Hand-over after the visit to a home-fitness retailer.

They want an adjustable weight bench with a plate-loaded leg lever and a split arm-curl pad, for people who train at home and have room for one machine. Expect 3,000 a year. It sells in the middle of the market, so cost matters, but it must not feel flimsy.

**Size and handling**
- Up to 2.2 m long and 650 mm wide in use; no more than 36 kg.
- Delivered as a kit for hand tools, with no piece longer than 900 mm.
- One person must be able to wheel it away.
- Stands in damp garages and gets sweated on.

**Loads**
- 250 kg of user and weights: 2,500 N on the seat, even 100 mm behind its front edge, or 1,800 N under the shoulders when lying.
- 45 kg of plates on the lever and 30 kg on each arm pad.
- Home-use requirements of ISO 20957.

**Adjustment**
- Backrest: at least five positions, from a decline of 10 to 25 degrees to at least 70 degrees upright, one of them within 2 degrees of flat.
- Seat: front edge raised in three steps, to at least 20 degrees.
- Arm pads: at least 180 mm of height, released with 15 to 50 N, and at least 40 mm sideways for each pad. They must be out of the way for leg work.

**Leg lever**
- Swings at least 90 degrees.
- One pair of its rollers moves at least 120 mm to suit leg length.
- Locks as a foot anchor against a 300 N pull at the rollers.
- Takes the customer's own plates, both the standard kind (bore 25.4 mm) and the Olympic kind (bore 50 mm), with 160 mm of room for plates once a collar is on.

# The design

## What the loads do to a bench

Two cases size the steel. A user sitting near the front edge tries to tip the seat over its support. A user lying down loads the backrest far from its hinge; I put the 1,800 N at 625 mm, which makes 1,125 Nm.

The feet stand 1,372 mm apart. With 2,500 N over the hinge, 594 mm behind the front foot, the beam sees 2,500 × 594 × 778 / 1,372 = 842 Nm. A 70 x 50 x 2 box tube has a section modulus of about 7,590 mm³, so it works at 111 MPa. S235 is enough for this tube.

## A frame that fits the carton

A one-piece beam would be about 1,360 mm from end to end, well over the 900 mm limit. I split it behind the knee, where the level main beam turns down by 31.5 degrees. A folded U tongue, 4 mm thick, is welded into the rear beam, slides into a short stub on the main frame and takes four M10 bolts. The rear beam with its tongue is 811 mm long, the longest piece in the kit.

The joint carries about 700 Nm. Over the tongue's 4,000 mm³ that is 175 MPa. At the hole for the first rack bolt, 657 Nm over 3,500 mm³ makes 188 MPa, so this joint belongs in the first load test. S235 would leave a reserve of 1.25, too little under a person: the tongue is S355, which gives 355 / 188 = 1.9. A 4 mm plate in the mitre of the knee keeps the thin walls from folding.

The feet are 500 mm tubes with rubber caps, 580 mm over all. Two 50 mm wheels hang 10 mm clear of the floor at the front. They touch down once the rear handle has tilted the bench about 17 degrees.

## Holding the backrest

One choice is a sprung pin in a quadrant beside the hinge. At 100 mm radius it would carry 1,125 Nm / 0.1 m = 11 kN, and the user would have to work it while holding up the pad.

I use a prop instead, hung between the rails 312 mm from the hinge, with a crossbar that drops into notches on the rear beam. With the pad flat the prop stands at 52 degrees, so its thrust is 1,125 Nm / (0.312 m × sin 52°) = 4.6 kN, shared by two 3 mm rack plates. Lifting the pad moves the bar up the rack, and gravity seats it. The hooked rear flank of each notch keeps it there under load.

The rails are 25 x 25 x 3. At the prop's bolt hole each sees 1,800 × 313 / 2 = 282,000 Nmm over 1,550 mm³, or 182 MPa. S355 gives nearly twofold reserve; S235 would leave 1.3.

The decline works differently. At the last notch the bar is 749 mm from the hinge, while rail arm and prop together reach only 747 mm, so the prop cannot push there. Resting the prop's pivot tube in a widened notch would let the pad fall 28 degrees, 3 too many. An extra notch could hold it near 10 degrees, but with 1,108 Nm / 0.169 m = 6.6 kN in the prop, and it would cut into the last one. I take solid stops: a 30 mm stub of 40 x 20 x 3 tube in S355, welded under each rail 357 mm from the hinge, lands on the rack and holds the pad at 20 degrees. The two carry 1,125 Nm / 0.357 m = 3,150 N, or 88 MPa on the 36 mm² where their walls meet the rack plates. They move with the rails, and the crossbar, always 435 mm from the prop's pivot, passes well clear.

## Tilting the seat

The seat shares the backrest's hinge bolt. Flat, its cross tube rests on the beam. Raised, a slotted U plate hangs from that tube, straddles the beam and hooks over a 14 mm rod. Flat, the support takes 2,500 × 336 / 187 = 4.5 kN. In the first slot the plate pushes along a line 155 mm from the hinge and takes 2,500 × 324 / 155 = 5.2 kN. The cheeks run close beside the beam, so the rod is loaded almost purely in shear.

The seat tube is 40 x 20 x 3 in S355. Even if it takes the whole overhang, 2,500 × 149 / 1,780 gives 209 MPa.

## The leg lever and two kinds of plate

The lever is two welded 50 x 50 x 2 arms. It turns in flanged plastic bushes on a steel spacer clamped between the bracket's cheeks. The spacer is ground to 19.9 mm, because raw 20 mm tube would not run in a 20 mm bush.

A 25 mm horn takes standard plates. A ribbed PP sleeve of 49 mm slides over it for Olympic ones, which saves a second horn. The horn points upward, so plates slide against their stop disc. With 450 N at its outer end it sees 450 × 278 / 1,022 = 122 MPa.

A ring pin 25 mm from the pivot locks the lever. A 300 N pull at 375 mm puts 4.5 kN on it, or 29 MPa in double shear. One roller pair sits on a saddle that a stud and knob clamp in any of four holes, 45 mm apart.

## Arm pads that lift out

The pads stand on a 45 mm post in a socket. A clamping knob alone would need about 2 kN to hold 600 N by friction at 0.15 on two faces. A sprung pull pin in one of five holes holds by shape, and the same pin frees the post for leg work. An HDPE guide and a snap-on PA6 liner keep the painted post off its socket.

## Making 3,000 a year

Tubes are sawn and drilled in jigs; the main beam's window and the beams' square bolt holes must be laser cut or punched. Plates are laser cut and folded; the two deep U shapes, lever bracket and seat adjuster, need a U die. Weldments are MIG welded in jigs and powder coated against damp and sweat; the pull pin's thread and the bush seats are cut after welding.

Caps, plugs, rollers, wheels, knobs, liner and adapter are moulded, so they need draft and even walls. Pads are routed plywood, moulded foam and vinyl-coated cloth, with a vacuum-formed ABS tray hiding the hem. Fasteners, bushes, tube plugs, pull pin, ring pin, pad knobs and spring collars are bought.

## Putting it together

Guide and liner go into the frame first, then leg, front foot, rear beam, rear foot and rack plates. The upper roller tube, the seat and its adjuster follow. Prop and rails go on with the two long hinge bolts. Then come lever, roller carrier and adapter, and last the post and pads.

## Check against the brief

**Size and handling.** Length is met at about 1,910 mm with the roller carrier foremost, width at about 610 mm with the arm pads outermost, and kit length at 811 mm. Hand tools are enough: spanners, a socket spanner for the front foot, and hex keys. Mass is missed: I estimate 38.2 kg against 36, still to be weighed. Walls of 1.5 mm in S355 must save 2.2 of the 9 kg in beams, front foot and lever arms; the knee and the tongue's welds, which have no sum here yet, have to be worked out for them. That comes to 36.0 kg and leaves nothing for the guard, whose weight must come off other pieces. My estimate may be out too, so a bench with thinner tube and guard must be weighed before release. Wheeling by one person is to be tested.

**Loads.** Seat, back, plates, arm pads and foot anchor stay below yield in the sums above and in the curl plate, at 300 × 171.5 / 458 = 112 MPa. All are to be tested, as are ISO 20957 and the coating in damp. The standard's static test multiplies the rated loads, which these sums don't: they must be repeated for it before release, and any piece that falls short made stronger. I would load the weld between the lever's two arms early. Cost is not costed: the pieces must be priced at 3,000 a year before release. Nor is it shown that the bench won't feel flimsy; its sag under load has to be worked out, and tried on a first sample.

**Backrest.** Met, with seven positions, measured to the floor: 82, 57, 44, 29, 17 and 1.5 degrees up, and 20 down.

**Seat.** Met, at about 7, 17 and 27 degrees to the floor. With the backrest fully upright only the first step is free, and the pads then almost touch.

**Arm pads.** Height is met with 220 mm and sideways movement with 50 mm; the post lifts out. The release force rests on the bought pin and is to be tested.

**Lever.** Swing is met at 112 degrees with the post out, and roller travel at 135 mm. Room for plates is met: 201 mm on the bare horn and 182 mm on the adapter, collars on.

**Weak spots I accept, save where something must change.**
- The flat seat is about 565 mm high, which is tall for short users.
- Without the notch at 17 degrees two would lie 165 mm apart, and a pad dropped there could skip the last ones. It cuts the gap to 83 mm, but the user must still hold the pad until the bar seats. A skipped notch could throw a user back, so drop tests must show that this one catches.
- A pad lowered by 28 degrees would clear the rack by only 2 mm. At 20 degrees the gap at the rack's front edge, 178 mm from the hinge, is 2 + 178 × sin 8° = 27 mm, but the rails beside the rack hang 25 mm lower, and their stops close on it. They could crush a finger: a guard must keep fingers out there, yet leave the crossbar free to move and open to the hand that lifts it from its notch.
- The pinned lever still lifts 3 to 6 degrees before the pin bears, up to 39 mm at the rollers. That is too loose for a foot anchor and stays open: the 12.5 mm bore of its lock sleeve must fit the 10 mm pin more closely, and the pivot bolt needs less play, or the pin won't find that bore.
- The liner's mould shuts off on faces of only 0.6 degrees, which may wear.
- Powder coat may be thin on the edges of laser-cut plates, where damp and sweat would start rust: these edges must be rounded before coating.

The thinner tube, the guard and the closer fit of the lever's lock are not in the model that follows. I hold its release until all three are worked out and drawn; the tongue has to fit inside the thinner tube.

design.py (build123d, millimetres) builds the pieces and their assembly, and ends with product, the parts list, where each made piece names the folder of its shop programs. Part 1 of 2:

FILE: design.py
"""Adjustable weight bench with leg lever and split curl pad."""
from math import acos, asin, atan2, cos, degrees, hypot, radians, sin, tan

from build123d import *


# Stock tube: (width, height, wall) or (diameter, wall)
BEAM, FOOT_TUBE, SQUARE = (70, 50, 2), (70, 50, 1.5), (50, 50, 2)
SOCKET_TUBE, POST_TUBE, RAIL_TUBE, FLAT_TUBE, PROP_TUBE = (50, 50, 1.5), (45, 45, 1.5), (25, 25, 3), (40, 20, 3), (40, 20, 2)
ROLLER_PIPE, HORN_PIPE, BUSH_PIPE, SPACER_PIPE, PIVOT_PIPE, LOCK_PIPE = (25, 1.5), (25, 3), (16, 2.7), (20, 4.7), (28, 3), (16, 3)
CORNER = 3  # outside radius of box tube with walls up to 2
SIDE, TOP, HALF = BEAM[0] / 2, BEAM[1] / 2, SQUARE[0] / 2
PLAY, GRIP = 0.5, 0.4  # a side: room between coated pieces, and the squeeze of rubber pieces that are pushed on
M8_HOLE, M10_HOLE, WIDE_HOLE, PIVOT_HOLE, PIPE_HOLE, ROLLER_HOLE = 9, 11, 12, 10.5, 25.4, 26
NECK, LOCK_HOLE = 11, 10.2  # for the square neck of DIN 603 M10, and for the ball of a 10 mm detent pin
LOCK_BORE = 12.5  # the ring pin finds the lever wherever the pivot has settled in its play
WASHER8, WASHER10 = (8.4, 16, 1.6), (10.5, 20, 2)  # ISO 7089
PLUG_HEAD, PLUG_DEEP = 2.5, 12

# Feet
FOOT_L, FOOT_Z = 500, 35
ACCESS_HOLE = 26  # lets a socket spanner reach the bolt heads inside the front foot
CAP_BASE, CAP_W, CAP_H, CAP_TOP, CAP_TOE = (82, 84, 11), 78, 63.5, 44, 75
CAP_DEEP, CAP_WALL, CAP_RIB, TREAD, GROOVES = 42, 3, 3, 6.5, 9
TAB_T, TAB_Y, TAB_H, TAB_R, AXLE_X = 4, 167, 42, 14, -36
WHEEL_D, WHEEL_W, WHEEL_HUB, WHEEL_WALL, WHEEL_WEB, WHEEL_BORE = 50, 18, 18, 3.8, 2.4, 12.4
HANDLE_D, HANDLE_W, HANDLE_OUT, HANDLE_R, HANDLE_Z = 12, 120, 65, 18, 38

# Front leg
RAKE, LEAN, LEG_L = 1.5, 30, 388  # the frame stands nose down by RAKE
BRACKET_T = 3
FOOT_PLATE_L, FOOT_PLATE_LIP, FOOT_BOLT_Y = 90, 17, 19
SADDLE_X, SADDLE_L, SADDLE_H, SADDLE_BOLTS = 145, 120, 50, (-45, 45)
SADDLE_W = BEAM[0] + 2 * (PLAY + BRACKET_T)

# Main frame, from the nose of the beam's axis
KNEE_X, KNEE, STUB_L = 585, 31.5, 115
KNEE_T = 4  # a plate in the mitre keeps the walls from folding
KNEE_CUT = KNEE_T / 2 / cos(radians(KNEE / 2))
NOSE_T, DRAIN = 3, 4
SOCKET_X, SOCKET_L, WINDOW, WINDOW_R = 39, 192, 46, 3.5
GUIDE_W, GUIDE_T, GUIDE_R, GUIDE_SLIT, GUIDE_L = 46.9, 0.6, 2, 8, SOCKET_L - PLAY  # plastic sleeve between socket and post
PIVOT_X, PIVOT_Z, LOCK_X = -55, 165, 25
CHEEK_T, CHEEK_W, CHEEK_H = 5, 65, 40
HEEL_L, HEEL_OUT, NECK_RELIEF = 14, 32, 16.5
FORK_W = CHEEK_W - 2 * CHEEK_T
SLEEVE_PIPE, SLEEVE_L, SLEEVE_Z, SLEEVE_SCREW = (32, 3), 50, 124, 6  # behind the socket
BOSS_D, BOSS_L, PLUNGER_Z, PLUNGER_M, PLUNGER_PITCH = 24, 24.5, 175, 16, 1.5
ROD_D, ROD_L, ROD_X = 14, 100, 346
HINGE_X, HINGE_Z, EAR_T, EAR_L, EAR_H = 556, 51, 6, 36, 61
EAR_W = BEAM[0] + 2 * EAR_T
LINER_W, LINER_TOP, LINER_SKIRT, LINER_BORE, LINER_EDGE = 56, 3, 18, 45.8, 0.8
BARB, BARB_W, BARB_Z, BARB_HOLE, BARB_HOLE_Z = 0.6, 3.5, 12.5, 6, 14.6  # below the socket's rim

# Rear beam, from the knee
REAR_L, REAR_TIP, REAR_BOLT_X = 823, 826, 791
TONGUE_T, TONGUE_FROM, TONGUE_TO, TONGUE_H = 4, 15, 205, 45.5  # under load its flanges stand on the floor of the stub
PLUG_WELDS, PLUG_WELD_D = (138, 188), 10
SPLICE_TOP, SPLICE_SIDE = (50, 90), 90
INNER_W = BEAM[0] - 2 * (BEAM[2] + PLAY)
INNER_Z = TOP - BEAM[2]
BRACKET_FROM, BRACKET_H = 740, 42
RACK_X, RACK_T, RACK_ENDS, RACK_Z, RACK_BOLTS = 162, 3, (-35, 575), (-17, 49), [180 * i for i in range(4)]
NOTCHES, NOTCH_Z, NOTCH_R, RAMP, LIP = (3, 115, 200, 295, 378, 460, 535), 39, 10, 37, 30
RACK_NOSE = 45  # the top edge falls toward the front, to clear the lowered back pad

# Backrest and seat, from the main hinge
RAIL_ENDS, RAIL_BOLTS, PROP_X = (-18, 692), (123, 623), 312
BACK_STOP_X, BACK_STOP_H = 357, 42  # stops under the rails, from the hinge and from the rails' axis, hold the decline at 20 degrees to the floor
RAIL_Y = EAR_W / 2 + WASHER10[2] + PLAY + RAIL_TUBE[0] / 2
BAR_D, BAR_L, COPE, VENT = 19, 105, 5, 4
PROP_PIPE_L = EAR_W + 2 * WASHER10[2]
HINGE_PIPE, BUSH = (25, 5), (10, 16, 16, 22, 3)  # bush: bore, outside, length, flange and its thickness
HINGE_PIPE_L = BEAM[0] - 2 * (BUSH[4] + PLAY)
SEAT_TUBE_ENDS, STRAP_X, STRAP, STRAP_Y = (-276, -8.5), (-255, -85), (40, 120, 5), 45
ADJUSTER_X, ADJUSTER_T, ADJUSTER_W, ADJUSTER_L, ADJUSTER_EDGES, ADJUSTER_HANG = -187, 4, 80, 183, (-27, 25), 2
ADJUSTER_Z = -(FLAT_TUBE[1] + BUSH_PIPE[0]) / 2
SLOT_X, SLOTS, SLOT_W, SLOT_ANGLE, REST_RAMP, EYE_R = -5, (37, 68, 99), 15.5, 45, 55, 20

# Leg lever, from its pivot
ARM_RISE, ARM_ENDS, CARRIER_HOLES = 10, (-405, 45), [-375 + 45 * i for i in range(4)]
LEVER_BUSH = (20, 23, 16.5, 30, 1.5)
JOURNAL = LEVER_BUSH[0] - 0.1  # the spacer before plating: a running fit in the bushes
LEVER_PIPE_L = FORK_W - 2 * (LEVER_BUSH[4] + PLAY)
DROP_X, DROP_L, DROP_ROLLER, DROP_PARK = 11, 390, 360, 64
HORN_Z, HORN_RISE, HORN_L, DISC_X, DISC_D, DISC_T = 288, 13, 278, 65, 50, 4  # the bare horn takes standard plates, bore 25.4
ADAPTER_D, ADAPTER_L, ADAPTER_FLANGE, ADAPTER_BORE, SET_SCREW_X = 49, 204, (63, 12), 44, 6  # for Olympic plates, bore 50
BORE_DRAFT, RIBS, RIB_T, RIB_MOUTH, LEAD_IN = 0.5, 8, (1.4, 3.6), 26.2, 2  # from the mouth to the dome, the ribs thicken and close in on the horn
COLLARS = ((ADAPTER_D, 5, 60), (HORN_PIPE[0], 4, 40))  # bar, wire, length of the grips
HEAT_INSERT = (6, 9)  # M5
CARRIER_T, CARRIER_W, CARRIER_L, CARRIER_H, STUD_D, STUD_L = 5, 63, 50, 52, 10, 80  # under the arm
BUMPER, BUMPER_PILOT = (25, 21, 16), 3.3
ROLLER_D, ROLLER_L, ROLLER_WAIST, ROLLER_FACE, ROLLER_RIM, ROLLER_BORE, SEAM = 90, 135, 74, 60, (11, 16), 23, 1.2
END_PLUG_D, END_PLUG_T, END_PLUG_L = 38, 3, 16
KNOB_D, KNOB_H, KNOB_SKIRT, KNOB_HUB, KNOB_WALL, KNOB_FLUTES, INSERT = 50, 40, (10, 22), 23, 3.5, 8, (15, 35)

# Curl post
POST_Z, POST_L, POST_SLOPE, POST_PITCH = -50, 375, 45, 55
POST_HOLES = [PLUNGER_Z - POST_Z + POST_PITCH * i for i in range(-3, 2)]
POST_STOP, POST_DOWN = (16, 30, 4), POST_PITCH + PLAY  # a lug behind the post lands on the liner as the top hole reaches the pin
PLATE_T, PLATE_H, PLATE_MID, WING_L, SPLAY, DROOP = 5, 110, 39, 186, 9, 9
WING_HOLES, WING_ROWS = (105, 130, 155), (-40, 40)

# Pads. plan: (x, half width, corner radius); top: (x, height); roll: radius of the rolled end, centred on x = 0
CLOTH, BOARD_T, BAND, EDGE, CREASE, HEM, TEE_HOLE = 1, 12, 15, 13, 20, 25, 10
STITCH, TRAY_DRAFT, TRAY_EDGE = 1, 3, 1.5
NOSE_FOAM, NOSE_R = 25, 6  # the board runs into the roll, up to so much foam, and its edge is rounded
HEM_STAPLES, TRAY_STAPLES = (12, 25), (20, 120)  # in from the edge, pitch
BACK_X, SEAT_X, ARM_X = 59, -391, 133
BACK = dict(plan=((0, 151, 41), (520, 151, 41), (800, 105, 41)), top=((0, 46), (105, 62), (800, 62)), roll=0, band=0,
            nuts=[(x - BACK_X, y) for x in RAIL_BOLTS for y in (-RAIL_Y, RAIL_Y)])
SEAT = dict(plan=((-60, 163, 0), (366, 150, 41)), top=((0, 63), (279, 63), (366, 40)), roll=45, band=22,
            nuts=[(x - SEAT_X, y) for x in STRAP_X for y in (-STRAP_Y, STRAP_Y)])  # nose set back to swing past the rollers
ARM = dict(plan=((-60, 91, 0), (272, 91, 41)), top=((0, 50), (272, 50)), roll=38, band=30, nuts=[(ARM_X + x, 0) for x in WING_ROWS])

# Saw cuts: (section, from, to, bevel at the start, bevel at the end)
MAIN_BEAM = (BEAM, 0, KNEE_X - KNEE_CUT, 0, KNEE / 2)
STUB = (BEAM, KNEE_CUT, STUB_L, -KNEE / 2, 0)
REAR_BEAM = (BEAM, STUB_L, REAR_L, 0, RAKE - KNEE)
LEG = (FOOT_TUBE, 0, LEG_L, RAKE - LEAN, -LEAN)
FRONT_FOOT = (BEAM, -FOOT_L / 2, FOOT_L / 2)
REAR_FOOT = (FOOT_TUBE, -FOOT_L / 2, FOOT_L / 2)
SOCKET = (SOCKET_TUBE, 0, SOCKET_L)
POST = (POST_TUBE, 0, POST_L, 0, -POST_SLOPE)
RAIL = (RAIL_TUBE, *RAIL_ENDS)
SEAT_TUBE = (FLAT_TUBE, *SEAT_TUBE_ENDS)
LEVER_ARM = (SQUARE, *ARM_ENDS)
LEVER_DROP = (SQUARE, HALF / cos(radians(ARM_RISE)) + DROP_X * tan(radians(ARM_RISE)), DROP_L, ARM_RISE, 0)
HORN = (HORN_PIPE, -HORN_L, 2 * HALF + 7)
ROLLER_TUBE = (ROLLER_PIPE, -SLEEVE_L / 2 - ROLLER_L, SLEEVE_L / 2 + ROLLER_L)
CARRIER_STUB = (ROLLER_PIPE, CARRIER_W / 2 - CARRIER_T, CARRIER_W / 2 + 3 + ROLLER_L)
SLEEVE = (SLEEVE_PIPE, -SLEEVE_L / 2, SLEEVE_L / 2)
PIVOT_SPACER = (SPACER_PIPE, 0.05 - FORK_W / 2, FORK_W / 2 - 0.05)  # clamped between the coated cheeks
PIVOT_SLEEVE = (PIVOT_PIPE, -LEVER_PIPE_L / 2, LEVER_PIPE_L / 2)  # holds the bushes that turn on the spacer
LOCK_SLEEVE = (LOCK_PIPE, -LEVER_PIPE_L / 2, LEVER_PIPE_L / 2)  # takes the ring pin
BRACKET_SPACER = (BUSH_PIPE, -INNER_W / 2 + BRACKET_T, INNER_W / 2 - BRACKET_T)  # the rear foot's bolt draws the beam onto it
AXLE_SLEEVE = ((12, 1.8), 0, WHEEL_W + 2 * PLAY)  # clamped by the axle screw; the wheel runs on it
CROSS_TUBE = (BUSH_PIPE, -ADJUSTER_W / 2 + ADJUSTER_T + PLAY, ADJUSTER_W / 2 - ADJUSTER_T - PLAY)
HINGE_TUBE = (HINGE_PIPE, -HINGE_PIPE_L / 2, HINGE_PIPE_L / 2)
PROP_PIVOT = (SPACER_PIPE, -PROP_PIPE_L / 2, PROP_PIPE_L / 2)
PROP_BAR = ((BAR_D,), -BAR_L / 2, BAR_L / 2)
SEAT_ROD = ((ROD_D,), -ROD_L / 2, ROD_L / 2)
BOSS = ((BOSS_D,), 0, BOSS_L)


def at(x=0, z=0, turn=0, y=0):
    """A place in the side view, turned nose up by turn."""
    return Pos(x, y, z) * Rot(0, turn, 0)


def beside(frame, x, z, y):
    """A place at y whose z axis points away from the middle of the bench."""
    return frame * Pos(x, y, z) * Rot(90 if y < 0 else -90, 0, 0)


# Where the sub-assemblies stand
ACROSS, UNDER, FLOOR = Rot(0, 0, 90), Rot(180, 0, 0), Location()
FOOT_TOP = FOOT_Z + TOP + BRACKET_T
ON_LEG = at(0, FOOT_TOP, LEAN - RAKE - 90)
ON_FRAME = ON_LEG * at(LEG_L, 0, 90 - LEAN) * at(-SADDLE_X, TOP + BRACKET_T)
ON_REAR = ON_FRAME * at(KNEE_X, 0, KNEE)
ON_REAR_FOOT = at((ON_REAR * at(REAR_L)).position.X + SIDE)
ON_HINGE = ON_FRAME * at(HINGE_X, HINGE_Z)
ON_ADJUSTER = ON_HINGE * at(ADJUSTER_X, ADJUSTER_Z, -ADJUSTER_HANG)
ON_LEVER = ON_FRAME * at(PIVOT_X, PIVOT_Z)
ON_ARM = ON_LEVER * at(turn=ARM_RISE)
ON_CARRIER = ON_ARM * at(CARRIER_HOLES[1])
ON_HORN = ON_LEVER * at(DROP_X - HALF, -HORN_Z, HORN_RISE)
ON_DROP = ON_LEVER * at(DROP_X, 0, 90)
HORN_AXIS = ON_DROP.inverse() * ON_HORN
ON_POST = ON_FRAME * at(SOCKET_X, POST_Z)
ON_PLATE = ON_POST * at(0, POST_L, -POST_SLOPE)
BEND_AXIS = {s: Pos(0, s * PLATE_MID, -PLATE_T) * Rot(0, 0, -s * SPLAY) for s in (-1, 1)}
WING = {s: BEND_AXIS[s] * Rot(-s * DROOP, 0, 0) * Pos(0, 0, PLATE_T) for s in (-1, 1)}


def wing_spot(side, out, row):
    """A point of a wing: out along the plate from the bend, row up the bend."""
    return row - out * sin(radians(SPLAY)), side * out * cos(radians(SPLAY))


def bar_in(x, z):
    """A point of the rack, seen from the main hinge."""
    return (ON_HINGE.inverse() * ON_REAR * at(RACK_X + x, z)).position


SEATED = (NOTCH_R - BAR_D / 2) * sin(radians(45))  # the crossbar lies against the rear flank of its notch
FLAT_BAR = bar_in(NOTCHES[-2] + SEATED, NOTCH_Z - SEATED)
PROP_L, PROP_FALL = hypot(FLAT_BAR.X - PROP_X, FLAT_BAR.Z), degrees(atan2(-FLAT_BAR.Z, FLAT_BAR.X - PROP_X))
PROP = (PROP_TUBE, COPE, PROP_L - COPE)
ON_PROP = ON_HINGE * at(PROP_X, 0, PROP_FALL)
STOP_BEVEL = degrees(asin((RACK_Z[1] - (ON_REAR.inverse() * ON_HINGE).position.Z) / hypot(BACK_STOP_X, BACK_STOP_H)) + atan2(BACK_STOP_H, BACK_STOP_X))
DECLINE = KNEE - STOP_BEVEL  # fully lowered, the rails' stops stand on the rack between two notches, and the crossbar lies idle in the last
BACK_STOP = (FLAT_TUBE, RAIL_TUBE[1] / 2, BACK_STOP_H, 0, STOP_BEVEL)
LOCK_SPOT = (LOCK_X * cos(radians(ARM_RISE)), LOCK_X * sin(radians(ARM_RISE)))
FROM_FLOOR, FROM_TOP = (Align.CENTER, Align.CENTER, Align.MIN), (Align.CENTER, Align.CENTER, Align.MAX)
STANDING = (Align.CENTER, Align.MIN)


# ---- Tube and bar

def corner(section):
    """The outside radius of a box tube."""
    return max(CORNER, section[-1] + 1)


def tube(section, start, end, start_bevel=0, end_bevel=0):
    """A sawn length of box tube, round tube or bar along X."""
    with BuildPart() as length:
        with BuildSketch(Plane.YZ.offset(start - 50)):
            if len(section) == 3:
                w, h, wall = section
                RectangleRounded(w, h, corner(section))
                RectangleRounded(w - 2 * wall, h - 2 * wall, corner(section) - wall, mode=Mode.SUBTRACT)
            else:
                Circle(section[0] / 2)
                if len(section) == 2:
                    Circle(section[0] / 2 - section[1], mode=Mode.SUBTRACT)
        extrude(amount=end - start + 100)
        split(bisect_by=Plane(at(start, 0, 90 + start_bevel)))
        split(bisect_by=Plane(at(end, 0, 90 + end_bevel)), keep=Keep.BOTTOM)
    return length.part


def cross_holes(d, spots, square=False, length=200):
    """Holes right through along Y, at (x, z)."""
    with Locations([(x, 0, z) for x, z in spots]):
        Box(d, length, d, mode=Mode.SUBTRACT) if square else Cylinder(d / 2, length, rotation=(90, 0, 0), mode=Mode.SUBTRACT)


def upright_holes(d, xs, align=Align.CENTER):
    """Holes along Z: right through, or in the upper or lower wall only."""
    with Locations([(x, 0) for x in xs]):
        Cylinder(d / 2, 200, align=align, mode=Mode.SUBTRACT)


def make_main_beam():
    with BuildPart() as beam:
        add(tube(*MAIN_BEAM))
        with BuildSketch(), Locations((SOCKET_X, 0)):
            RectangleRounded(WINDOW, WINDOW, WINDOW_R)  # the post passes through
        extrude(amount=TOP, both=True, mode=Mode.SUBTRACT)
        cross_holes(NECK, [(SADDLE_X + x, 0) for x in SADDLE_BOLTS], square=True)
    return beam.part


def make_beam_stub():
    with BuildPart() as stub:
        add(tube(*STUB))
        upright_holes(WIDE_HOLE, SPLICE_TOP, FROM_FLOOR)
        cross_holes(WIDE_HOLE, [(SPLICE_SIDE, 0)])
    return stub.part


def make_rear_beam():
    with BuildPart() as beam:
        add(tube(*REAR_BEAM))
        split(bisect_by=Plane.YZ.offset(REAR_TIP), keep=Keep.BOTTOM)
        cross_holes(M10_HOLE, [(RACK_X + x, 0) for x in RACK_BOLTS])
        cross_holes(PLUG_WELD_D, [(x, 0) for x in PLUG_WELDS])
        cross_holes(NECK, [(REAR_BOLT_X, 0)], square=True)
    return beam.part


def make_front_foot():
    with BuildPart() as foot:
        add(tube(*FRONT_FOOT))
        upright_holes(M10_HOLE, (-FOOT_BOLT_Y, FOOT_BOLT_Y), FROM_FLOOR)
        upright_holes(ACCESS_HOLE, (-FOOT_BOLT_Y, FOOT_BOLT_Y), FROM_TOP)
    return foot.part


def make_socket():
    with BuildPart() as socket:
        add(tube(*SOCKET))
        upright_holes(PLUNGER_M + 1, [PLUNGER_Z - TOP], FROM_TOP)
        cross_holes(BARB_HOLE, [(SOCKET_L - BARB_HOLE_Z, 0)])
    return socket.part


def make_post_guide():
    with BuildPart() as guide:
        with BuildSketch(Plane.YZ):
            RectangleRounded(GUIDE_W, GUIDE_W, GUIDE_R)
            RectangleRounded(GUIDE_W - 2 * GUIDE_T, GUIDE_W - 2 * GUIDE_T, GUIDE_R - GUIDE_T, mode=Mode.SUBTRACT)
            with Locations((GUIDE_W / 2, 0)):
                Rectangle(GUIDE_SLIT, GUIDE_SLIT, mode=Mode.SUBTRACT)  # open along the weld seam of the socket
        extrude(amount=GUIDE_L)
        upright_holes(WIDE_HOLE, [PLUNGER_Z - TOP], FROM_TOP)
    return guide.part


def make_plunger_boss():
    with BuildPart() as boss:
        add(tube(*BOSS))
        Cylinder(PLUNGER_M / 2, 3 * BOSS_L, rotation=(0, 90, 0), mode=Mode.SUBTRACT)  # M16 x 1.5
    return boss.part


def make_roller_sleeve():
    with BuildPart() as sleeve:
        add(tube(*SLEEVE))
        upright_holes(SLEEVE_SCREW, [0], FROM_FLOOR)  # M6
    return sleeve.part


def make_post():
    with BuildPart() as post:
        add(tube(*POST))
        upright_holes(M10_HOLE, POST_HOLES)
    return post.part


def make_back_rail():
    with BuildPart() as rail:
        add(tube(*RAIL))
        cross_holes(PIVOT_HOLE, [(0, 0), (PROP_X, 0)])
        upright_holes(M8_HOLE, RAIL_BOLTS)
    return rail.part


def make_prop():
    with BuildPart() as prop:
        add(tube(*PROP))
        cross_holes(SPACER_PIPE[0], [(0, 0)])  # copes
        cross_holes(BAR_D, [(PROP_L, 0)])
        upright_holes(VENT, [PROP_L / 2], FROM_TOP)
    return prop.part


def make_seat_tube():
    with BuildPart() as seat_tube:
        add(tube(*SEAT_TUBE))
        cross_holes(HINGE_PIPE[0], [(0, 0)])  # cope
    return seat_tube.part


def make_hinge_tube():
    with BuildPart() as hinge:
        add(tube(*HINGE_TUBE))
        Cylinder(BUSH[1] / 2, 2 * HINGE_PIPE_L, rotation=(0, 90, 0), mode=Mode.SUBTRACT)  # H7 seat of the bushes
    return hinge.part


def make_lever_arm():
    with BuildPart() as arm:
        add(tube(*LEVER_ARM))
        cross_holes(PIVOT_PIPE[0], [(0, 0)])  # the welds of both sleeves are dressed flat, to pass between the cheeks
        cross_holes(LOCK_PIPE[0], [LOCK_SPOT])
        upright_holes(M10_HOLE, CARRIER_HOLES)
    return arm.part

def make_lever_drop():
    with BuildPart() as drop:
        add(tube(*LEVER_DROP))
        cross_holes(ROLLER_HOLE, [(DROP_ROLLER, 0)])
        cross_holes(LOCK_HOLE, [(DROP_PARK, 0)])  # the ring pin is parked here
        upright_holes(BUMPER_PILOT, [PIVOT_Z], FROM_FLOOR)
        with Locations(HORN_AXIS):
            Cylinder(PIPE_HOLE / 2, 200, rotation=(0, 90, 0), mode=Mode.SUBTRACT)
    return drop.part


def make_pivot_sleeve():
    with BuildPart() as sleeve:
        add(tube(*PIVOT_SLEEVE))
        Cylinder(LEVER_BUSH[1] / 2, CHEEK_W, rotation=(0, 90, 0), mode=Mode.SUBTRACT)  # H7 seat of the bushes
    return sleeve.part


def make_lock_sleeve():
    with BuildPart() as sleeve:
        add(tube(*LOCK_SLEEVE))
        Cylinder(LOCK_BORE / 2, CHEEK_W, rotation=(0, 90, 0), mode=Mode.SUBTRACT)
    return sleeve.part


def make_pivot_spacer():
    with BuildPart() as spacer:
        add(tube(*PIVOT_SPACER))
        Cylinder(JOURNAL / 2, CHEEK_W, rotation=(0, 90, 0), mode=Mode.INTERSECT)
        with Locations(at(PIVOT_SPACER[1], 0, 90), at(PIVOT_SPACER[2], 0, -90)):
            Cone(NECK_RELIEF / 2, 0, NECK_RELIEF / 2, align=FROM_FLOOR, mode=Mode.SUBTRACT)  # room for the bolt's square neck
    return spacer.part


def make_leg(): return tube(*LEG)
def make_rear_foot(): return tube(*REAR_FOOT)
def make_back_stop(): return tube(*BACK_STOP)

def make_seat_rod(): return tube(*SEAT_ROD)
def make_cross_tube(): return tube(*CROSS_TUBE)
def make_prop_pivot(): return tube(*PROP_PIVOT)
def make_prop_bar(): return tube(*PROP_BAR)
def make_axle_sleeve(): return tube(*AXLE_SLEEVE)
def make_bracket_spacer(): return tube(*BRACKET_SPACER)
def make_horn(): return tube(*HORN)
def make_roller_tube(): return tube(*ROLLER_TUBE)
def make_carrier_stub(): return tube(*CARRIER_STUB)


def make_handle():
    y = HANDLE_W / 2
    with BuildPart() as handle:
        with BuildLine():
            FilletPolyline((0, -y), (HANDLE_OUT, -y), (HANDLE_OUT, y), (0, y), radius=HANDLE_R)
        with BuildSketch(Plane.YZ), Locations((-y, 0)):
            Circle(HANDLE_D / 2)
        sweep()
    return handle.part


# ---- Plate

def channel(width, t, cheek):
    """A U bent from plate, inside radius t: the web lies on z = 0, and both cheeks have the outline cheek."""
    with BuildPart() as u:
        with BuildSketch(Plane.YZ):
            RectangleRounded(width, 500, 2 * t, align=STANDING)
            with Locations((0, t)):
                RectangleRounded(width - 2 * t, 500, t, align=STANDING, mode=Mode.SUBTRACT)
        extrude(amount=500, both=True)
        with BuildSketch(Plane.XZ):
            add(cheek)
        extrude(amount=width, both=True, mode=Mode.INTERSECT)
    return u.part


def ear(length, height, radius, x=0):
    """A cheek with rounded upper corners."""
    with BuildSketch() as cheek:
        with Locations((x, 0)):
            Rectangle(length, height, align=STANDING)
        fillet(cheek.vertices().group_by(Axis.Y)[-1], radius)
    return cheek.sketch


def make_leg_saddle():
    with BuildPart() as saddle:
        add(channel(SADDLE_W, BRACKET_T, ear(SADDLE_L, SADDLE_H, 3)))
        cross_holes(NECK, [(x, TOP + BRACKET_T) for x in SADDLE_BOLTS], square=True)
    return saddle.part


def make_foot_plate():
    with BuildPart() as plate:
        add(channel(SADDLE_W, BRACKET_T, ear(FOOT_PLATE_L, FOOT_PLATE_LIP, 2)))
        upright_holes(M10_HOLE, (-FOOT_BOLT_Y, FOOT_BOLT_Y))
    return plate.part


def make_lever_bracket():
    reach, edge = SOCKET_X - HALF - PIVOT_X, -CHEEK_H / 2
    with BuildSketch() as cheek:
        add(ear(CHEEK_H, reach + CHEEK_H / 2, CHEEK_H / 2 - 0.5))
        Polygon((edge, 0), (edge, HEEL_OUT), (edge - HEEL_L, 2 * CHEEK_T), (edge - HEEL_L, 0), align=None)  # the heel lengthens bends and welds
    with BuildPart() as bracket:
        add(channel(CHEEK_W, CHEEK_T, cheek.sketch))
        cross_holes(NECK, [(0, reach)], square=True)
        cross_holes(LOCK_HOLE, [(0, reach - LOCK_X)])
    return bracket.part


def make_hinge_ear():
    with BuildPart() as plate:
        with BuildSketch():
            add(Pos(0, -EAR_H) * ear(EAR_L, EAR_H + EAR_L / 2, EAR_L / 2 - 0.5))
            Circle(PIVOT_HOLE / 2, mode=Mode.SUBTRACT)
        extrude(amount=EAR_T)
    return plate.part


def make_tongue():
    with BuildPart() as tongue:
        add(channel(INNER_W, TONGUE_T, ear(TONGUE_TO - TONGUE_FROM, TONGUE_H, 3, (TONGUE_FROM + TONGUE_TO) / 2)))
        upright_holes(M10_HOLE, SPLICE_TOP)
        cross_holes(M10_HOLE, [(SPLICE_SIDE, INNER_Z)])
        cross_holes(WIDE_HOLE, [(RACK_X, INNER_Z)])
    return tongue.part


def make_foot_bracket():
    end = lambda z: REAR_L + (INNER_Z - z) * tan(radians(KNEE - RAKE))  # the front face of the rear foot
    bend = 2 * BRACKET_T
    with BuildSketch() as cheek:
        Polygon((BRACKET_FROM, 0), (end(bend), 0), (end(bend), bend), (end(BRACKET_H), BRACKET_H), (BRACKET_FROM, BRACKET_H), align=None)
        fillet(cheek.vertices().group_by(Axis.Y)[-1].sort_by(Axis.X)[0], 5)
    with BuildPart() as bracket:
        add(channel(INNER_W, BRACKET_T, Pos(-REAR_BOLT_X, 0) * cheek.sketch))
        cross_holes(NECK, [(0, INNER_Z)], square=True)
    return bracket.part


def make_carrier_saddle():
    with BuildPart() as saddle:
        add(channel(CARRIER_W, CARRIER_T, ear(CARRIER_L, CARRIER_H, 8)))
        cross_holes(PIPE_HOLE, [(0, HALF + CARRIER_T)])
        upright_holes(STUD_D, [0])  # the stud is welded in from below
    return saddle.part


def make_seat_adjuster():
    front, rear = ADJUSTER_EDGES
    rod = ((ON_ADJUSTER * at(0, -ADJUSTER_L)).inverse() * ON_FRAME * at(ROD_X, TOP + ROD_D / 2)).position
    ramp = lambda x: (x, rod.Z + (x - rod.X) * tan(radians(REST_RAMP)) - ROD_D / 2 / cos(radians(REST_RAMP)))  # leans on the rod when the seat is flat
    with BuildSketch() as cheek:
        Polygon((front, 0), (rear, 0), (rear, ADJUSTER_L - 3), ramp(rear - 2 * EYE_R + 0.5), ramp(front), align=None)
        with Locations((rear - EYE_R, ADJUSTER_L - 3)):
            Circle(EYE_R)
        with Locations([Location((SLOT_X, ADJUSTER_L - z), SLOT_ANGLE) for z in SLOTS]):
            SlotCenterPoint((-30, 0), (0, 0), SLOT_W, mode=Mode.SUBTRACT)
        fillet([v for v in cheek.vertices() if abs(v.X - front) < 0.01 and v.Y > 1], 2)
    with BuildPart() as adjuster:
        add(channel(ADJUSTER_W, ADJUSTER_T, cheek.sketch))
        cross_holes(PIVOT_HOLE, [(0, ADJUSTER_L)])
    return adjuster.part


def make_rack_plate():
    (front, rear), (low, high) = RACK_ENDS, RACK_Z
    ramp, lip = Vector(-1, 0).rotate(Axis.Z, -RAMP), Vector(0, 1).rotate(Axis.Z, LIP)
    with BuildPart() as rack:
        with BuildSketch() as outline:
            Polygon((front, low), (rear, low), (rear, high), (NOTCHES[1], high), (front, RACK_NOSE), align=None)
            fillet([v for v in outline.vertices() if abs(v.X - NOTCHES[1]) > 1], 7)
            for x in NOTCHES:
                middle = Vector(x, NOTCH_Z)
                foot, hook = middle + ramp.rotate(Axis.Z, 90) * NOTCH_R, middle + lip.rotate(Axis.Z, -90) * NOTCH_R
                with Locations(middle):
                    Circle(NOTCH_R, mode=Mode.SUBTRACT)
                Polygon(foot, hook, hook + lip * 20, foot + ramp * 35, align=None, mode=Mode.SUBTRACT)
            fillet(outline.vertices().filter_by_position(Axis.Y, RACK_NOSE, high + 1).sort_by(Axis.X)[1:-1], 1)
            with Locations([(x, 0) for x in RACK_BOLTS]):
                Circle(M10_HOLE / 2, mode=Mode.SUBTRACT)
        extrude(amount=RACK_T)
    return rack.part


def make_nose_plate():
    with BuildPart() as plate:
        with BuildSketch():
            RectangleRounded(*BEAM[:2], CORNER)
            with Locations((-SIDE, 0), (SIDE, 0), (0, -TOP), (0, TOP)):
                Circle(DRAIN / 2, mode=Mode.SUBTRACT)
        extrude(amount=NOSE_T)
    return plate.part


def make_knee_plate():
    with BuildPart() as plate:
        with BuildSketch():
            RectangleRounded(BEAM[0], BEAM[1] / cos(radians(KNEE / 2)), CORNER)
            Circle(TOP / 2, mode=Mode.SUBTRACT)  # vent
        extrude(amount=KNEE_T)
    return plate.part


def make_horn_disc():
    with BuildPart() as disc:
        with BuildSketch():
            Circle(DISC_D / 2)
            Circle(PIPE_HOLE / 2, mode=Mode.SUBTRACT)
        extrude(amount=DISC_T)
    return disc.part


def make_wheel_tab():
    with BuildPart() as tab:
        with BuildSketch():
            with BuildLine():
                nose = CenterArc((AXLE_X, 0), TAB_R, 101, 158)
                Polyline(nose @ 1, (0, -TAB_H / 2), (0, TAB_H / 2), nose @ 0)
            make_face()
            with Locations((AXLE_X, 0)):
                Circle(WASHER8[0] / 2, mode=Mode.SUBTRACT)
        extrude(amount=TAB_T)
    return tab.part


def make_seat_strap():
    with BuildPart() as strap:
        with BuildSketch():
            RectangleRounded(*STRAP[:2], 11)
            with Locations((0, -STRAP_Y), (0, STRAP_Y)):
                Circle(M8_HOLE / 2, mode=Mode.SUBTRACT)
        extrude(amount=STRAP[2])
    return strap.part


def make_post_stop():
    with BuildPart() as stop:
        with BuildSketch():
            RectangleRounded(*POST_STOP[:2], 2)
        extrude(amount=POST_STOP[2])
    return stop.part


def make_curl_plate():
    x, lean, root = PLATE_H / 2, PLATE_H / 2 * tan(radians(SPLAY)), PLATE_H / 2 / cos(radians(SPLAY))
    with BuildPart() as plate:
        with BuildSketch():
            Polygon((-x, -PLATE_MID - lean), (x, lean - PLATE_MID), (x, PLATE_MID - lean), (-x, PLATE_MID + lean), align=None)
        extrude(amount=PLATE_T)
        revolve(plate.faces().sort_by(Axis.Y)[-1], Axis.X.located(BEND_AXIS[1]).reverse(), DROOP)
        with BuildSketch(Plane(WING[1])) as wing:
            Polygon((-root, 0), (root, 0), wing_spot(1, WING_L, root), wing_spot(1, WING_L - 2 * lean, -root), align=None)
            fillet(wing.vertices().sort_by(Axis.Y)[-2:], 4)
            with Locations([wing_spot(1, out, row) for out in WING_HOLES for row in WING_ROWS]):
                Circle(M8_HOLE / 2, mode=Mode.SUBTRACT)
        extrude(amount=PLATE_T)
        mirror(about=Plane.XZ)
    return plate.part


# ---- Mouldings

def make_foot_cap():
    (length, width, base), low = CAP_BASE, FOOT_Z - TOP
    toe = Plane((CAP_TOE, 0, base), z_dir=(CAP_H - base, 0, CAP_TOE - CAP_TOP))
    with BuildPart() as pocket:
        with BuildSketch(Plane.YZ), Locations((0, CAP_WALL + 1.5)):
            RectangleRounded(FOOT_TUBE[0] - 2, CAP_H - 2 * CAP_WALL - 3, 2, align=STANDING)
        extrude(amount=CAP_TOE, taper=0.5)
        split(bisect_by=toe.offset(-CAP_WALL), keep=Keep.BOTTOM)
        with BuildSketch(Plane.YZ), Locations((0, CAP_WALL + 1.5)):
            Rectangle(width - 2 * CAP_WALL, base - CAP_WALL - 3.5, align=STANDING)  # hollows the rim of the sole
        extrude(amount=length - CAP_WALL, taper=0.5)
        with BuildSketch(Plane.YZ), GridLocations(TREAD, 0, GROOVES - 1, 1):
            Rectangle(CAP_RIB, low + 1, align=STANDING)  # ribs under the tube, each on a land of the tread
        extrude(amount=length, taper=-0.5, mode=Mode.SUBTRACT)
        with BuildSketch(Plane.YZ), Locations((0, FOOT_Z)):
            RectangleRounded(FOOT_TUBE[0] - 2 * GRIP, FOOT_TUBE[1] - 2 * GRIP, CORNER - GRIP)
        extrude(amount=CAP_DEEP)
    with BuildPart() as cap:
        with BuildSketch(Plane.XY.offset(base)):
            Rectangle(2 * length, CAP_W)
        extrude(amount=CAP_H - base, taper=0.6)
        split(bisect_by=toe, keep=Keep.BOTTOM)
        fillet([e for e in cap.edges() if e.center().Z > base + 1 and e.center().X > -length / 2], 2)
        with BuildSketch(Plane.XY.offset(base)):
            Rectangle(2 * length, width)
        extrude(amount=-base, taper=1)
        split(bisect_by=Plane.YZ)
        with BuildSketch(Plane.YZ), GridLocations(TREAD, 0, GROOVES, 1):
            RegularPolygon(2, 4)  # tread
        extrude(amount=length, mode=Mode.SUBTRACT)
        add(pocket.part, mode=Mode.SUBTRACT)
    return cap.part


def make_wheel():
    r, w, hub, draft = WHEEL_D / 2, WHEEL_W / 2, WHEEL_HUB / 2, 0.2
    with BuildPart() as wheel:
        with BuildSketch(Plane.XZ) as half:
            Polygon((WHEEL_BORE / 2, 0), (r, 0), (r - draft, w), (r - WHEEL_WALL + draft, w), (r - WHEEL_WALL, WHEEL_WEB / 2),
                    (hub, WHEEL_WEB / 2), (hub - draft, w), (WHEEL_BORE / 2 + draft / 2, w), align=None)
            fillet(half.vertices().group_by(Axis.Y)[1], 1)
        revolve(axis=Axis.Z)
        mirror(about=Plane.XY)
    return wheel.part


def barb_windows():
    """Slots in the top of the liner, through which the mould reaches the barbs."""
    with BuildPart() as windows:
        with BuildSketch(Plane.XY.offset(-BARB_Z)), GridLocations(0, SQUARE[0] - 2 * BARB + 2, 1, 2):
            Rectangle(BARB_W + 1, 2)
        extrude(amount=BARB_Z + LINER_TOP, taper=-0.6)
    return windows.part


def make_liner():
    inside = SQUARE[0] + 0.4
    with BuildPart() as liner:
        with BuildSketch(Plane.XY.offset(LINER_TOP)):
            RectangleRounded(LINER_W, LINER_W, CORNER + 2)
            RectangleRounded(LINER_BORE, LINER_BORE, CORNER, mode=Mode.SUBTRACT)
        extrude(amount=-LINER_TOP - LINER_SKIRT, taper=0.6)
        chamfer(liner.faces().sort_by(Axis.Z)[-1].outer_wire().edges(), LINER_EDGE)
        with BuildSketch():
            RectangleRounded(inside, inside, CORNER)
        extrude(amount=-LINER_SKIRT, taper=-0.6, mode=Mode.SUBTRACT)
        with BuildSketch(Plane.YZ):
            Polygon((HALF - BARB, -BARB_Z), (HALF - BARB, -BARB_Z - 0.5), (HALF + 1, -LINER_SKIRT + 0.5), (HALF + 1, -BARB_Z), align=None)
            mirror(about=Plane.YZ)
        extrude(amount=BARB_W / 2, both=True)
        add(barb_windows(), mode=Mode.SUBTRACT)
    return liner.part


def make_roller():
    r, face, (shoulder, rim), length = ROLLER_D / 2, ROLLER_FACE / 2, ROLLER_RIM, ROLLER_L
    with BuildPart() as roller:
        with BuildSketch():
            with BuildLine():
                Polyline((0, face), (0, ROLLER_BORE / 2), (length, ROLLER_BORE / 2), (length, face))
                RadiusArc((0, face), (shoulder, r), 22)
                RadiusArc((length - shoulder, r), (length, face), 22)
                Line((shoulder, r), (rim, r))
                Line((length - shoulder, r), (length - rim, r))
                ThreePointArc((rim, r), (length / 2, ROLLER_WAIST / 2), (length - rim, r))
            make_face()
            with Locations(((shoulder + rim) / 2, r), (length - (shoulder + rim) / 2, r)):
                Circle(SEAM, mode=Mode.SUBTRACT)
        revolve(axis=Axis.X)
    return roller.part


def make_roller_plug():
    grip = ROLLER_PIPE[0] / 2 - ROLLER_PIPE[1] + GRIP
    with BuildPart() as ribs:
        with BuildSketch(), PolarLocations(grip - 0.7, 8):
            Rectangle(3, 2)
        extrude(amount=2 - END_PLUG_L, taper=1)
        Cone(grip - 0.15, grip, END_PLUG_L, align=FROM_TOP, mode=Mode.INTERSECT)
    with BuildPart() as plug:
        with BuildSketch():
            Circle(END_PLUG_D / 2)
        extrude(amount=END_PLUG_T, taper=3)
        fillet(plug.edges().sort_by(Axis.Z)[-1], 2)
        with BuildSketch():  # ribbed stem
            Circle(grip - 1.4)
            Circle(grip - 3.8, mode=Mode.SUBTRACT)
        extrude(amount=-END_PLUG_L, taper=1)
        add(ribs.part)
    return plug.part


def make_adapter(drilled=True):
    (flange, thick), r, end = ADAPTER_FLANGE, ADAPTER_D / 2, ADAPTER_L
    inner, mouth = ADAPTER_BORE / 2 - end * tan(radians(BORE_DRAFT)), RIB_MOUTH / 2
    with BuildPart() as rib:
        with BuildSketch(Plane.XZ):
            Polygon((0, -RIB_T[0] / 2), (end + inner, -RIB_T[1] / 2), (end + inner, RIB_T[1] / 2), (0, RIB_T[0] / 2), align=None)
        extrude(amount=r)
        with BuildSketch():
            Polygon((0, 0), (0, -mouth - LEAD_IN), (LEAD_IN, -mouth), (end + inner, -PIPE_HOLE / 2), (end + inner, 0), align=None)
        extrude(amount=r, both=True, mode=Mode.SUBTRACT)
    with BuildPart() as hollow:
        with BuildSketch():
            with BuildLine():
                dome = CenterArc((end, 0), inner, 0, 90)
                Polyline(dome @ 1, (0, ADAPTER_BORE / 2), (0, 0), dome @ 0)
            make_face()
        revolve(axis=Axis.X)
        with Locations([Rot(360 / RIBS * (i + 0.5), 0, 0) for i in range(RIBS)]):
            add(rib.part, mode=Mode.SUBTRACT)
    with BuildPart() as adapter:
        with BuildSketch():
            with BuildLine():
                dome = CenterArc((end, 0), r, 0, 90)
                Polyline(dome @ 1, (thick, r), (thick - 1, flange / 2), (0, flange / 2), (0, 0), dome @ 0)
            make_face()
        revolve(axis=Axis.X)
        add(hollow.part, mode=Mode.SUBTRACT)
        with BuildSketch(Plane.YZ):  # a groove lightens the flange; inside it, sleeve and ribs stand on the stop disc
            Circle(flange / 2 - 3)
            Circle(DISC_D / 2, mode=Mode.SUBTRACT)
            Rectangle(11, flange, align=(Align.CENTER, Align.MAX), mode=Mode.SUBTRACT)  # the set screw's boss
        extrude(amount=thick - 3.5, taper=1, mode=Mode.SUBTRACT)
        with Locations((SET_SCREW_X, 0, -r + 0.5)):
            Cone(2.9, 2.7, 8, align=FROM_TOP, mode=Mode.SUBTRACT)
        if drilled:
            upright_holes(HEAT_INSERT[0], [SET_SCREW_X], FROM_TOP)
    return adapter.part

def make_knob():
    r, (skirt, shoulder), hub = KNOB_D / 2, KNOB_SKIRT, KNOB_HUB / 2

    def dome(inset, lean):
        with BuildPart() as solid:
            with BuildSketch(Plane.XZ):
                with BuildLine():
                    crown = EllipticalCenterArc((0, shoulder), r - inset - lean, KNOB_H - shoulder - inset, start_angle=0, arc_size=90)
                    Polyline(crown @ 1, (0, skirt), (r - inset, skirt), crown @ 0)
                make_face()
            revolve(axis=Axis.Z)
            with Locations((0, 0, skirt)), PolarLocations(r + 2.5, KNOB_FLUTES, 180 / KNOB_FLUTES):
                Cone(5 + inset, 5.6 + inset, KNOB_H, align=FROM_FLOOR, mode=Mode.SUBTRACT)
        return solid.part
    with BuildPart() as knob:
        add(dome(0, 0.3))
        add(dome(KNOB_WALL, 0.3), mode=Mode.SUBTRACT)
        Cone(hub - 0.35, hub, KNOB_H - KNOB_WALL, align=FROM_FLOOR)
        with BuildSketch():
            RegularPolygon(INSERT[0] / 2, 6, major_radius=False)
        extrude(amount=INSERT[1], mode=Mode.SUBTRACT)
        with Locations((0, 0, INSERT[1])):
            Cone(PIVOT_HOLE / 2, PIVOT_HOLE / 2 + 0.2, KNOB_H - INSERT[1], align=FROM_FLOOR, mode=Mode.SUBTRACT)
    return knob.part


# ---- Pads: board, foam, cover, and a plastic tray as backing

def plan(pad, inset):
    with BuildSketch() as outline:
        Polygon(*[(x, -y) for x, y, _ in pad["plan"]], *[(x, y) for x, y, _ in pad["plan"][::-1]], align=None)
        for x, _, radius in pad["plan"]:
            if radius:
                fillet([v for v in outline.vertices() if abs(v.X - x) < 0.01], radius)
        if inset:
            offset(amount=-inset, kind=Kind.INTERSECTION)
    return outline.sketch


def cushion(pad, inset):
    """The pad's body, so far under its outer skin."""
    top, roll = pad["top"], pad["roll"]
    with BuildPart() as body:
        with BuildSketch(Plane.XY.offset(-50)):
            add(plan(pad, inset))
        extrude(amount=150)
        with BuildSketch(Plane.XZ) as side:
            Polygon((0, inset), (top[-1][0], inset), *[(x, z - inset) for x, z in top[::-1]], align=None)
            if len(top) > 2:
                fillet(side.vertices().sort_by_distance(top[1])[0], CREASE - inset)
            if roll:
                with Locations((0, top[0][1] - roll)):
                    Circle(roll - inset)
        extrude(amount=200, both=True, mode=Mode.INTERSECT)
        fillet(body.edges().sort_by_distance((top[-1][0], 0, top[-1][1]))[0], EDGE - inset)  # runs on all round the top
        if len(top) > 2:
            cross_holes(2 * (STITCH + inset), [top[1]], length=500)  # the seam along the crease
    return body.part


def board_room(pad):
    """The layer that the board lies in, from its nose to the rear."""
    with BuildPart() as room:
        with Locations((NOSE_FOAM - pad["roll"] if pad["roll"] else 0, 0, 2 * CLOTH)):
            Box(1000, 500, BOARD_T, align=(Align.MIN, Align.CENTER, Align.MIN))
        if pad["roll"]:
            fillet(room.edges().group_by(Axis.X)[0].sort_by(Axis.Z)[-1], NOSE_R)
    return room.part


def hem(pad, inset):
    """An outline on the flat underside, so far in from its edges."""
    with BuildSketch() as outline:
        add(plan(pad, inset))
        split(bisect_by=Plane.YZ.offset(pad["roll"] + inset - 2 * CLOTH if pad["roll"] else 0))
    return outline.sketch


def board(pad):
    with BuildPart() as part:
        with BuildSketch(Plane.XY.offset(2 * CLOTH)):
            add(plan(pad, 2 * CLOTH))
            with Locations(pad["nuts"]):
                Circle(TEE_HOLE / 2, mode=Mode.SUBTRACT)
        extrude(amount=BOARD_T)
        if pad["roll"]:
            add(board_room(pad), mode=Mode.INTERSECT)
    return part.part

def foam(pad):
    with BuildPart() as part:
        add(cushion(pad, 2 * CLOTH))
        add(board_room(pad), mode=Mode.SUBTRACT)
    return part.part


def cover(pad):
    with BuildPart() as part:
        add(cushion(pad, CLOTH))
        add(cushion(pad, 2 * CLOTH), mode=Mode.SUBTRACT)
        with BuildSketch():
            add(hem(pad, HEM))  # open inside the hem, which is stapled to the board
        extrude(amount=3 * CLOTH, mode=Mode.SUBTRACT)
    return part.part


def tray_room(pad):
    """The inside of the backing."""
    with BuildPart() as room:
        with BuildSketch(Plane.XY.offset(CLOTH)):
            add(plan(pad, CLOTH))
        extrude(amount=2 * BAND, taper=-TRAY_DRAFT)
    return room.part


def backing(pad):
    with BuildPart() as part:
        with BuildSketch():
            add(plan(pad, 0))
        extrude(amount=BAND, taper=-TRAY_DRAFT)
        fillet(part.edges().group_by(Axis.Z)[0], TRAY_EDGE)
        add(tray_room(pad), mode=Mode.SUBTRACT)
        with Locations(pad["nuts"]):
            Cylinder(TEE_HOLE / 2, BAND, mode=Mode.SUBTRACT)
        if pad["roll"]:  # the band runs on along the sides of the rolled end
            with BuildSketch():
                add(plan(pad, CLOTH / 2))
                split(bisect_by=Plane.YZ.offset(pad["roll"]), keep=Keep.BOTTOM)
            extrude(amount=CLOTH, mode=Mode.SUBTRACT)
            split(bisect_by=Plane.YZ.offset(pad["band"]))
    return part.part


def staple_row(pad, inset, pitch):
    """Places at even steps round the hem."""
    rim = hem(pad, inset).wire()
    count = round(rim.length / pitch)
    return [Location(rim @ (i / count), degrees(atan2(way.Y, way.X))) for i in range(count) for way in [rim % (i / count)]]


def make_back_board(): return board(BACK)
def make_back_foam(): return foam(BACK)
def make_back_cover(): return cover(BACK)
def make_back_backing(): return backing(BACK)
def make_seat_board(): return board(SEAT)
def make_seat_foam(): return foam(SEAT)
def make_seat_cover(): return cover(SEAT)
def make_seat_backing(): return backing(SEAT)
def make_arm_board(): return board(ARM)
def make_arm_foam(): return foam(ARM)
def make_arm_cover(): return cover(ARM)
def make_arm_backing(): return backing(ARM)


# ---- Bought parts

def turned(*steps, bore=0):
    """A stack of (diameter, from z, to z); a negative diameter is a hexagon's size across flats."""
    with BuildPart() as part:
        for d, low, high in steps:
            with BuildSketch(Plane.XY.offset(low)):
                Circle(d / 2) if d > 0 else RegularPolygon(-d / 2, 6, major_radius=False)
            extrude(amount=high - low)
        if bore:
            upright_holes(bore, [0])
    return part.part


def make_hex_bolt(d, length):
    flats, head = {8: (13, 5.3), 10: (16, 6.4)}[d]
    return turned((d, -length, 0), (-flats, 0, head))


def domed(d, height):
    with BuildPart() as head:
        radius = (d * d / 4 + height * height) / (2 * height)
        with Locations((0, 0, height - radius)):
            Sphere(radius)
        split(bisect_by=Plane.XY)
    return head.part


def make_carriage_bolt(length, head=24, neck=6):
    with BuildPart() as bolt:
        add(domed(head, 5))
        Box(10, 10, neck, align=FROM_TOP)
        add(turned((9, 26 - length, 0), (10, -length, 26 - length)))
    return bolt.part


def make_button_screw(d, length):
    with BuildPart() as screw:
        add(domed(1.75 * d, 0.62 * d))
        Cylinder(d / 2, length, align=FROM_TOP)
        add(turned((-0.63 * d, 0.2 * d, d)), mode=Mode.SUBTRACT)
    return screw.part


def make_washer(bore, d, t): return turned((d, 0, t), bore=bore)
def make_bush(bore, d, length, flange, t): return turned((d, t - length, 0), (flange, 0, t), bore=bore + 0.05)
def make_lock_nut(d): return turned((-16, 0, 8.4), (15, 8.4, 11.4), bore=10) if d == 10 else turned((-13, 0, 6.8), (12.2, 6.8, 9.2), bore=8)


def make_tube_plug(section):  # its fins are drawn as the tube squeezes them
    with BuildPart() as plug:
        for inset, amount, mode in ((0, PLUG_HEAD, Mode.ADD), (section[-1] - 0.04, -PLUG_DEEP, Mode.ADD), (section[-1] + 2, -PLUG_DEEP, Mode.SUBTRACT)):
            with BuildSketch():
                if len(section) == 3:
                    RectangleRounded(section[1] - 2 * inset, section[0] - 2 * inset, max(corner(section) - inset, 0.5))
                else:
                    Circle(section[0] / 2 - inset)
            extrude(amount=amount, mode=mode)
    return plug.part


def make_tee_nut():
    return turned((22, 0, 1.5), (TEE_HOLE, -9.5, 0), bore=8)  # without its prongs


def make_staple():
    with BuildPart() as staple:
        with BuildSketch(Plane.XZ), Locations((0, 0.65)):
            Rectangle(12.8, 10, align=(Align.CENTER, Align.MAX))
            with Locations((0, -0.65)):
                Rectangle(11.5, 10, align=(Align.CENTER, Align.MAX), mode=Mode.SUBTRACT)
        extrude(amount=0.475, both=True)
    return staple.part


def make_star_knob():
    with BuildPart() as knob:
        with BuildSketch(Plane.XY.offset(13)) as star:
            Circle(20)
            with PolarLocations(22.4, 7):
                Circle(6, mode=Mode.SUBTRACT)
            fillet(star.vertices(), 2.4)
        extrude(amount=13)
        add(turned((14, 0, 13), (8, -20, 0)))
    return knob.part


def make_bumper():
    with BuildPart() as bumper:
        Cone(BUMPER[0] / 2, BUMPER[1] / 2, BUMPER[2], align=FROM_FLOOR)
        add(turned((4.5, 0, 6), (10, 6, BUMPER[2])), mode=Mode.SUBTRACT)
    return bumper.part


def make_ring_pin():
    with BuildPart() as pin:
        add(turned((10, -CHEEK_W - 8, 10)))
        chamfer(pin.edges().filter_by(GeomType.CIRCLE), 0.8)
        with Locations((0, 0, 5.5)):
            Cylinder(1.6, 20, rotation=(0, 90, 0), mode=Mode.SUBTRACT)
        with Locations((3.05, 0, -CHEEK_W - 2.5)):
            Sphere(2)  # the sprung ball stands 0.7 out; drawn pressed in
    return pin.part


def make_collar(bar, wire, grip):
    """A spring collar lying flat. Its coil is 1 smaller than the bar, and opens when the grips are squeezed."""
    r, leg = (bar - 1 + wire) / 2, grip / 2
    with BuildPart() as collar:
        with BuildSketch(Plane.XZ), Locations((r, wire)):
            SlotOverall(2 * wire, wire, rotation=90)  # two turns, drawn as one ring
        revolve(axis=Axis.Z)
        for side in (-1, 1):
            with Locations(Rot(0, 0, side * 17) * Pos(r, 0, wire)):
                Cylinder(0.48 * wire, leg, rotation=(0, 90, 0), align=FROM_FLOOR)
            with BuildSketch(Rot(0, 0, side * 17) * Pos(r + leg, 0)) as handle:
                Rectangle(grip, 5 * wire, align=(Align.MIN, Align.CENTER))
                fillet(handle.vertices().group_by(Axis.X)[-1], 2.4 * wire)
            extrude(amount=2 * wire)
    return collar.part


if __name__ == "__main__":
    SIDES = (-1, 1)
    LYING = Rot(90, 0, 0)  # stands a flat plate up in the side view
    outward = lambda frame, y: frame * Pos(0, y, 0) * Rot(0, 0, 90 if y > 0 else -90)
    ON_SLEEVE = ON_FRAME * at(SOCKET_X + HALF + SLEEVE_PIPE[0] / 2, SLEEVE_Z)
    ON_UPPER_TUBE = ON_SLEEVE * at(ROLLER_PIPE[0] / 2 - SLEEVE_PIPE[0] / 2 + SLEEVE_PIPE[1])
    ON_LOWER_TUBE = ON_LEVER * at(DROP_X, -DROP_ROLLER)
    ON_PLUNGER = ON_FRAME * at(SOCKET_X + HALF + BOSS_L, PLUNGER_Z, 90)
    ON_PIN = beside(ON_LEVER, LOCK_X, 0, -CHEEK_W / 2)
    ON_BUMPER = ON_LEVER * at(DROP_X + HALF, -PIVOT_Z, 90)
    ON_ADAPTER = ON_HORN * at(-DISC_X - DISC_T) * Rot(0, 0, 180)
    ON_BACK_PAD, ON_SEAT_PAD = ON_HINGE * at(BACK_X, RAIL_TUBE[1] / 2), ON_HINGE * at(SEAT_X, FLAT_TUBE[1] / 2 + STRAP[2])
    arm_pads = [ON_PLATE * WING[s] * Pos(*wing_spot(s, WING_HOLES[1], ARM_X), PLATE_T) * Rot(0, 0, 180) for s in SIDES]
    pads = [(BACK, ON_BACK_PAD), (SEAT, ON_SEAT_PAD), (ARM, arm_pads[0]), (ARM, arm_pads[1])]
    rollers = [outward(frame, s * y) for frame, y in ((ON_UPPER_TUBE, SLEEVE_L / 2), (ON_LOWER_TUBE, SLEEVE_L / 2), (ON_CARRIER, CARRIER_STUB[2] - ROLLER_L)) for s in SIDES]
    knobs = [beside(ON_LEVER, 0, 0, CHEEK_W / 2), ON_CARRIER * at(0, HALF)]
    axle = lambda y: beside(FLOOR, AXLE_X - SIDE, FOOT_Z, y)
    WHEEL_Y = TAB_Y - WASHER8[2] - PLAY - WHEEL_W / 2
    axle_ends = [axle(s * (WHEEL_Y - WHEEL_W / 2 - PLAY)) * UNDER for s in SIDES]
    # Through bolts: (frame, x, z, half the grip); those of saddle, rack and pivots work in shear, with their lock nuts run up snug
    through = [*[(ON_FRAME, SADDLE_X + x, 0, SADDLE_W / 2) for x in SADDLE_BOLTS], (ON_REAR, REAR_BOLT_X, 0, SIDE),
               *[(ON_REAR, RACK_X + x, 0, SIDE + RACK_T) for x in RACK_BOLTS], (ON_ADJUSTER, 0, 0, ADJUSTER_W / 2),
               *[(ON_HINGE, x, 0, RAIL_Y + RAIL_TUBE[0] / 2) for x in (0, PROP_X)]]
    heads = [beside(frame, x, z, -y) for frame, x, z, y in through]
    tails = [beside(frame, x, z, y) for frame, x, z, y in through]
    splice = [*[ON_REAR * at(x, TOP) for x in SPLICE_TOP], *[beside(ON_REAR, SPLICE_SIDE, 0, s * SIDE) for s in SIDES]]
    splice_nuts = [p * at(0, -BEAM[2] - TONGUE_T - gap) * UNDER for p, gap in zip(splice, (0, 0, PLAY, PLAY))]
    foot_bolts = [Pos(0, s * FOOT_BOLT_Y, FOOT_Z + INNER_Z) * UNDER for s in SIDES]  # heads inside the tube, clear of the floor
    back_bolts = [ON_BACK_PAD * Pos(x, y, -RAIL_TUBE[1]) * UNDER for x, y in BACK["nuts"]]
    seat_bolts = [ON_SEAT_PAD * Pos(x, y, -STRAP[2]) * UNDER for x, y in SEAT["nuts"]]
    staples = [[frame * spot * at(0, z) * UNDER for spot in staple_row(pad, *row)]  # the crowns sink into what they hold
               for row, z in ((HEM_STAPLES, CLOTH + 0.4), (TRAY_STAPLES, 0.65)) for pad, frame in pads]
    copies = lambda piece, places: [place * piece for place in places]

    over = lambda places, z: [place * at(0, z) for place in places]
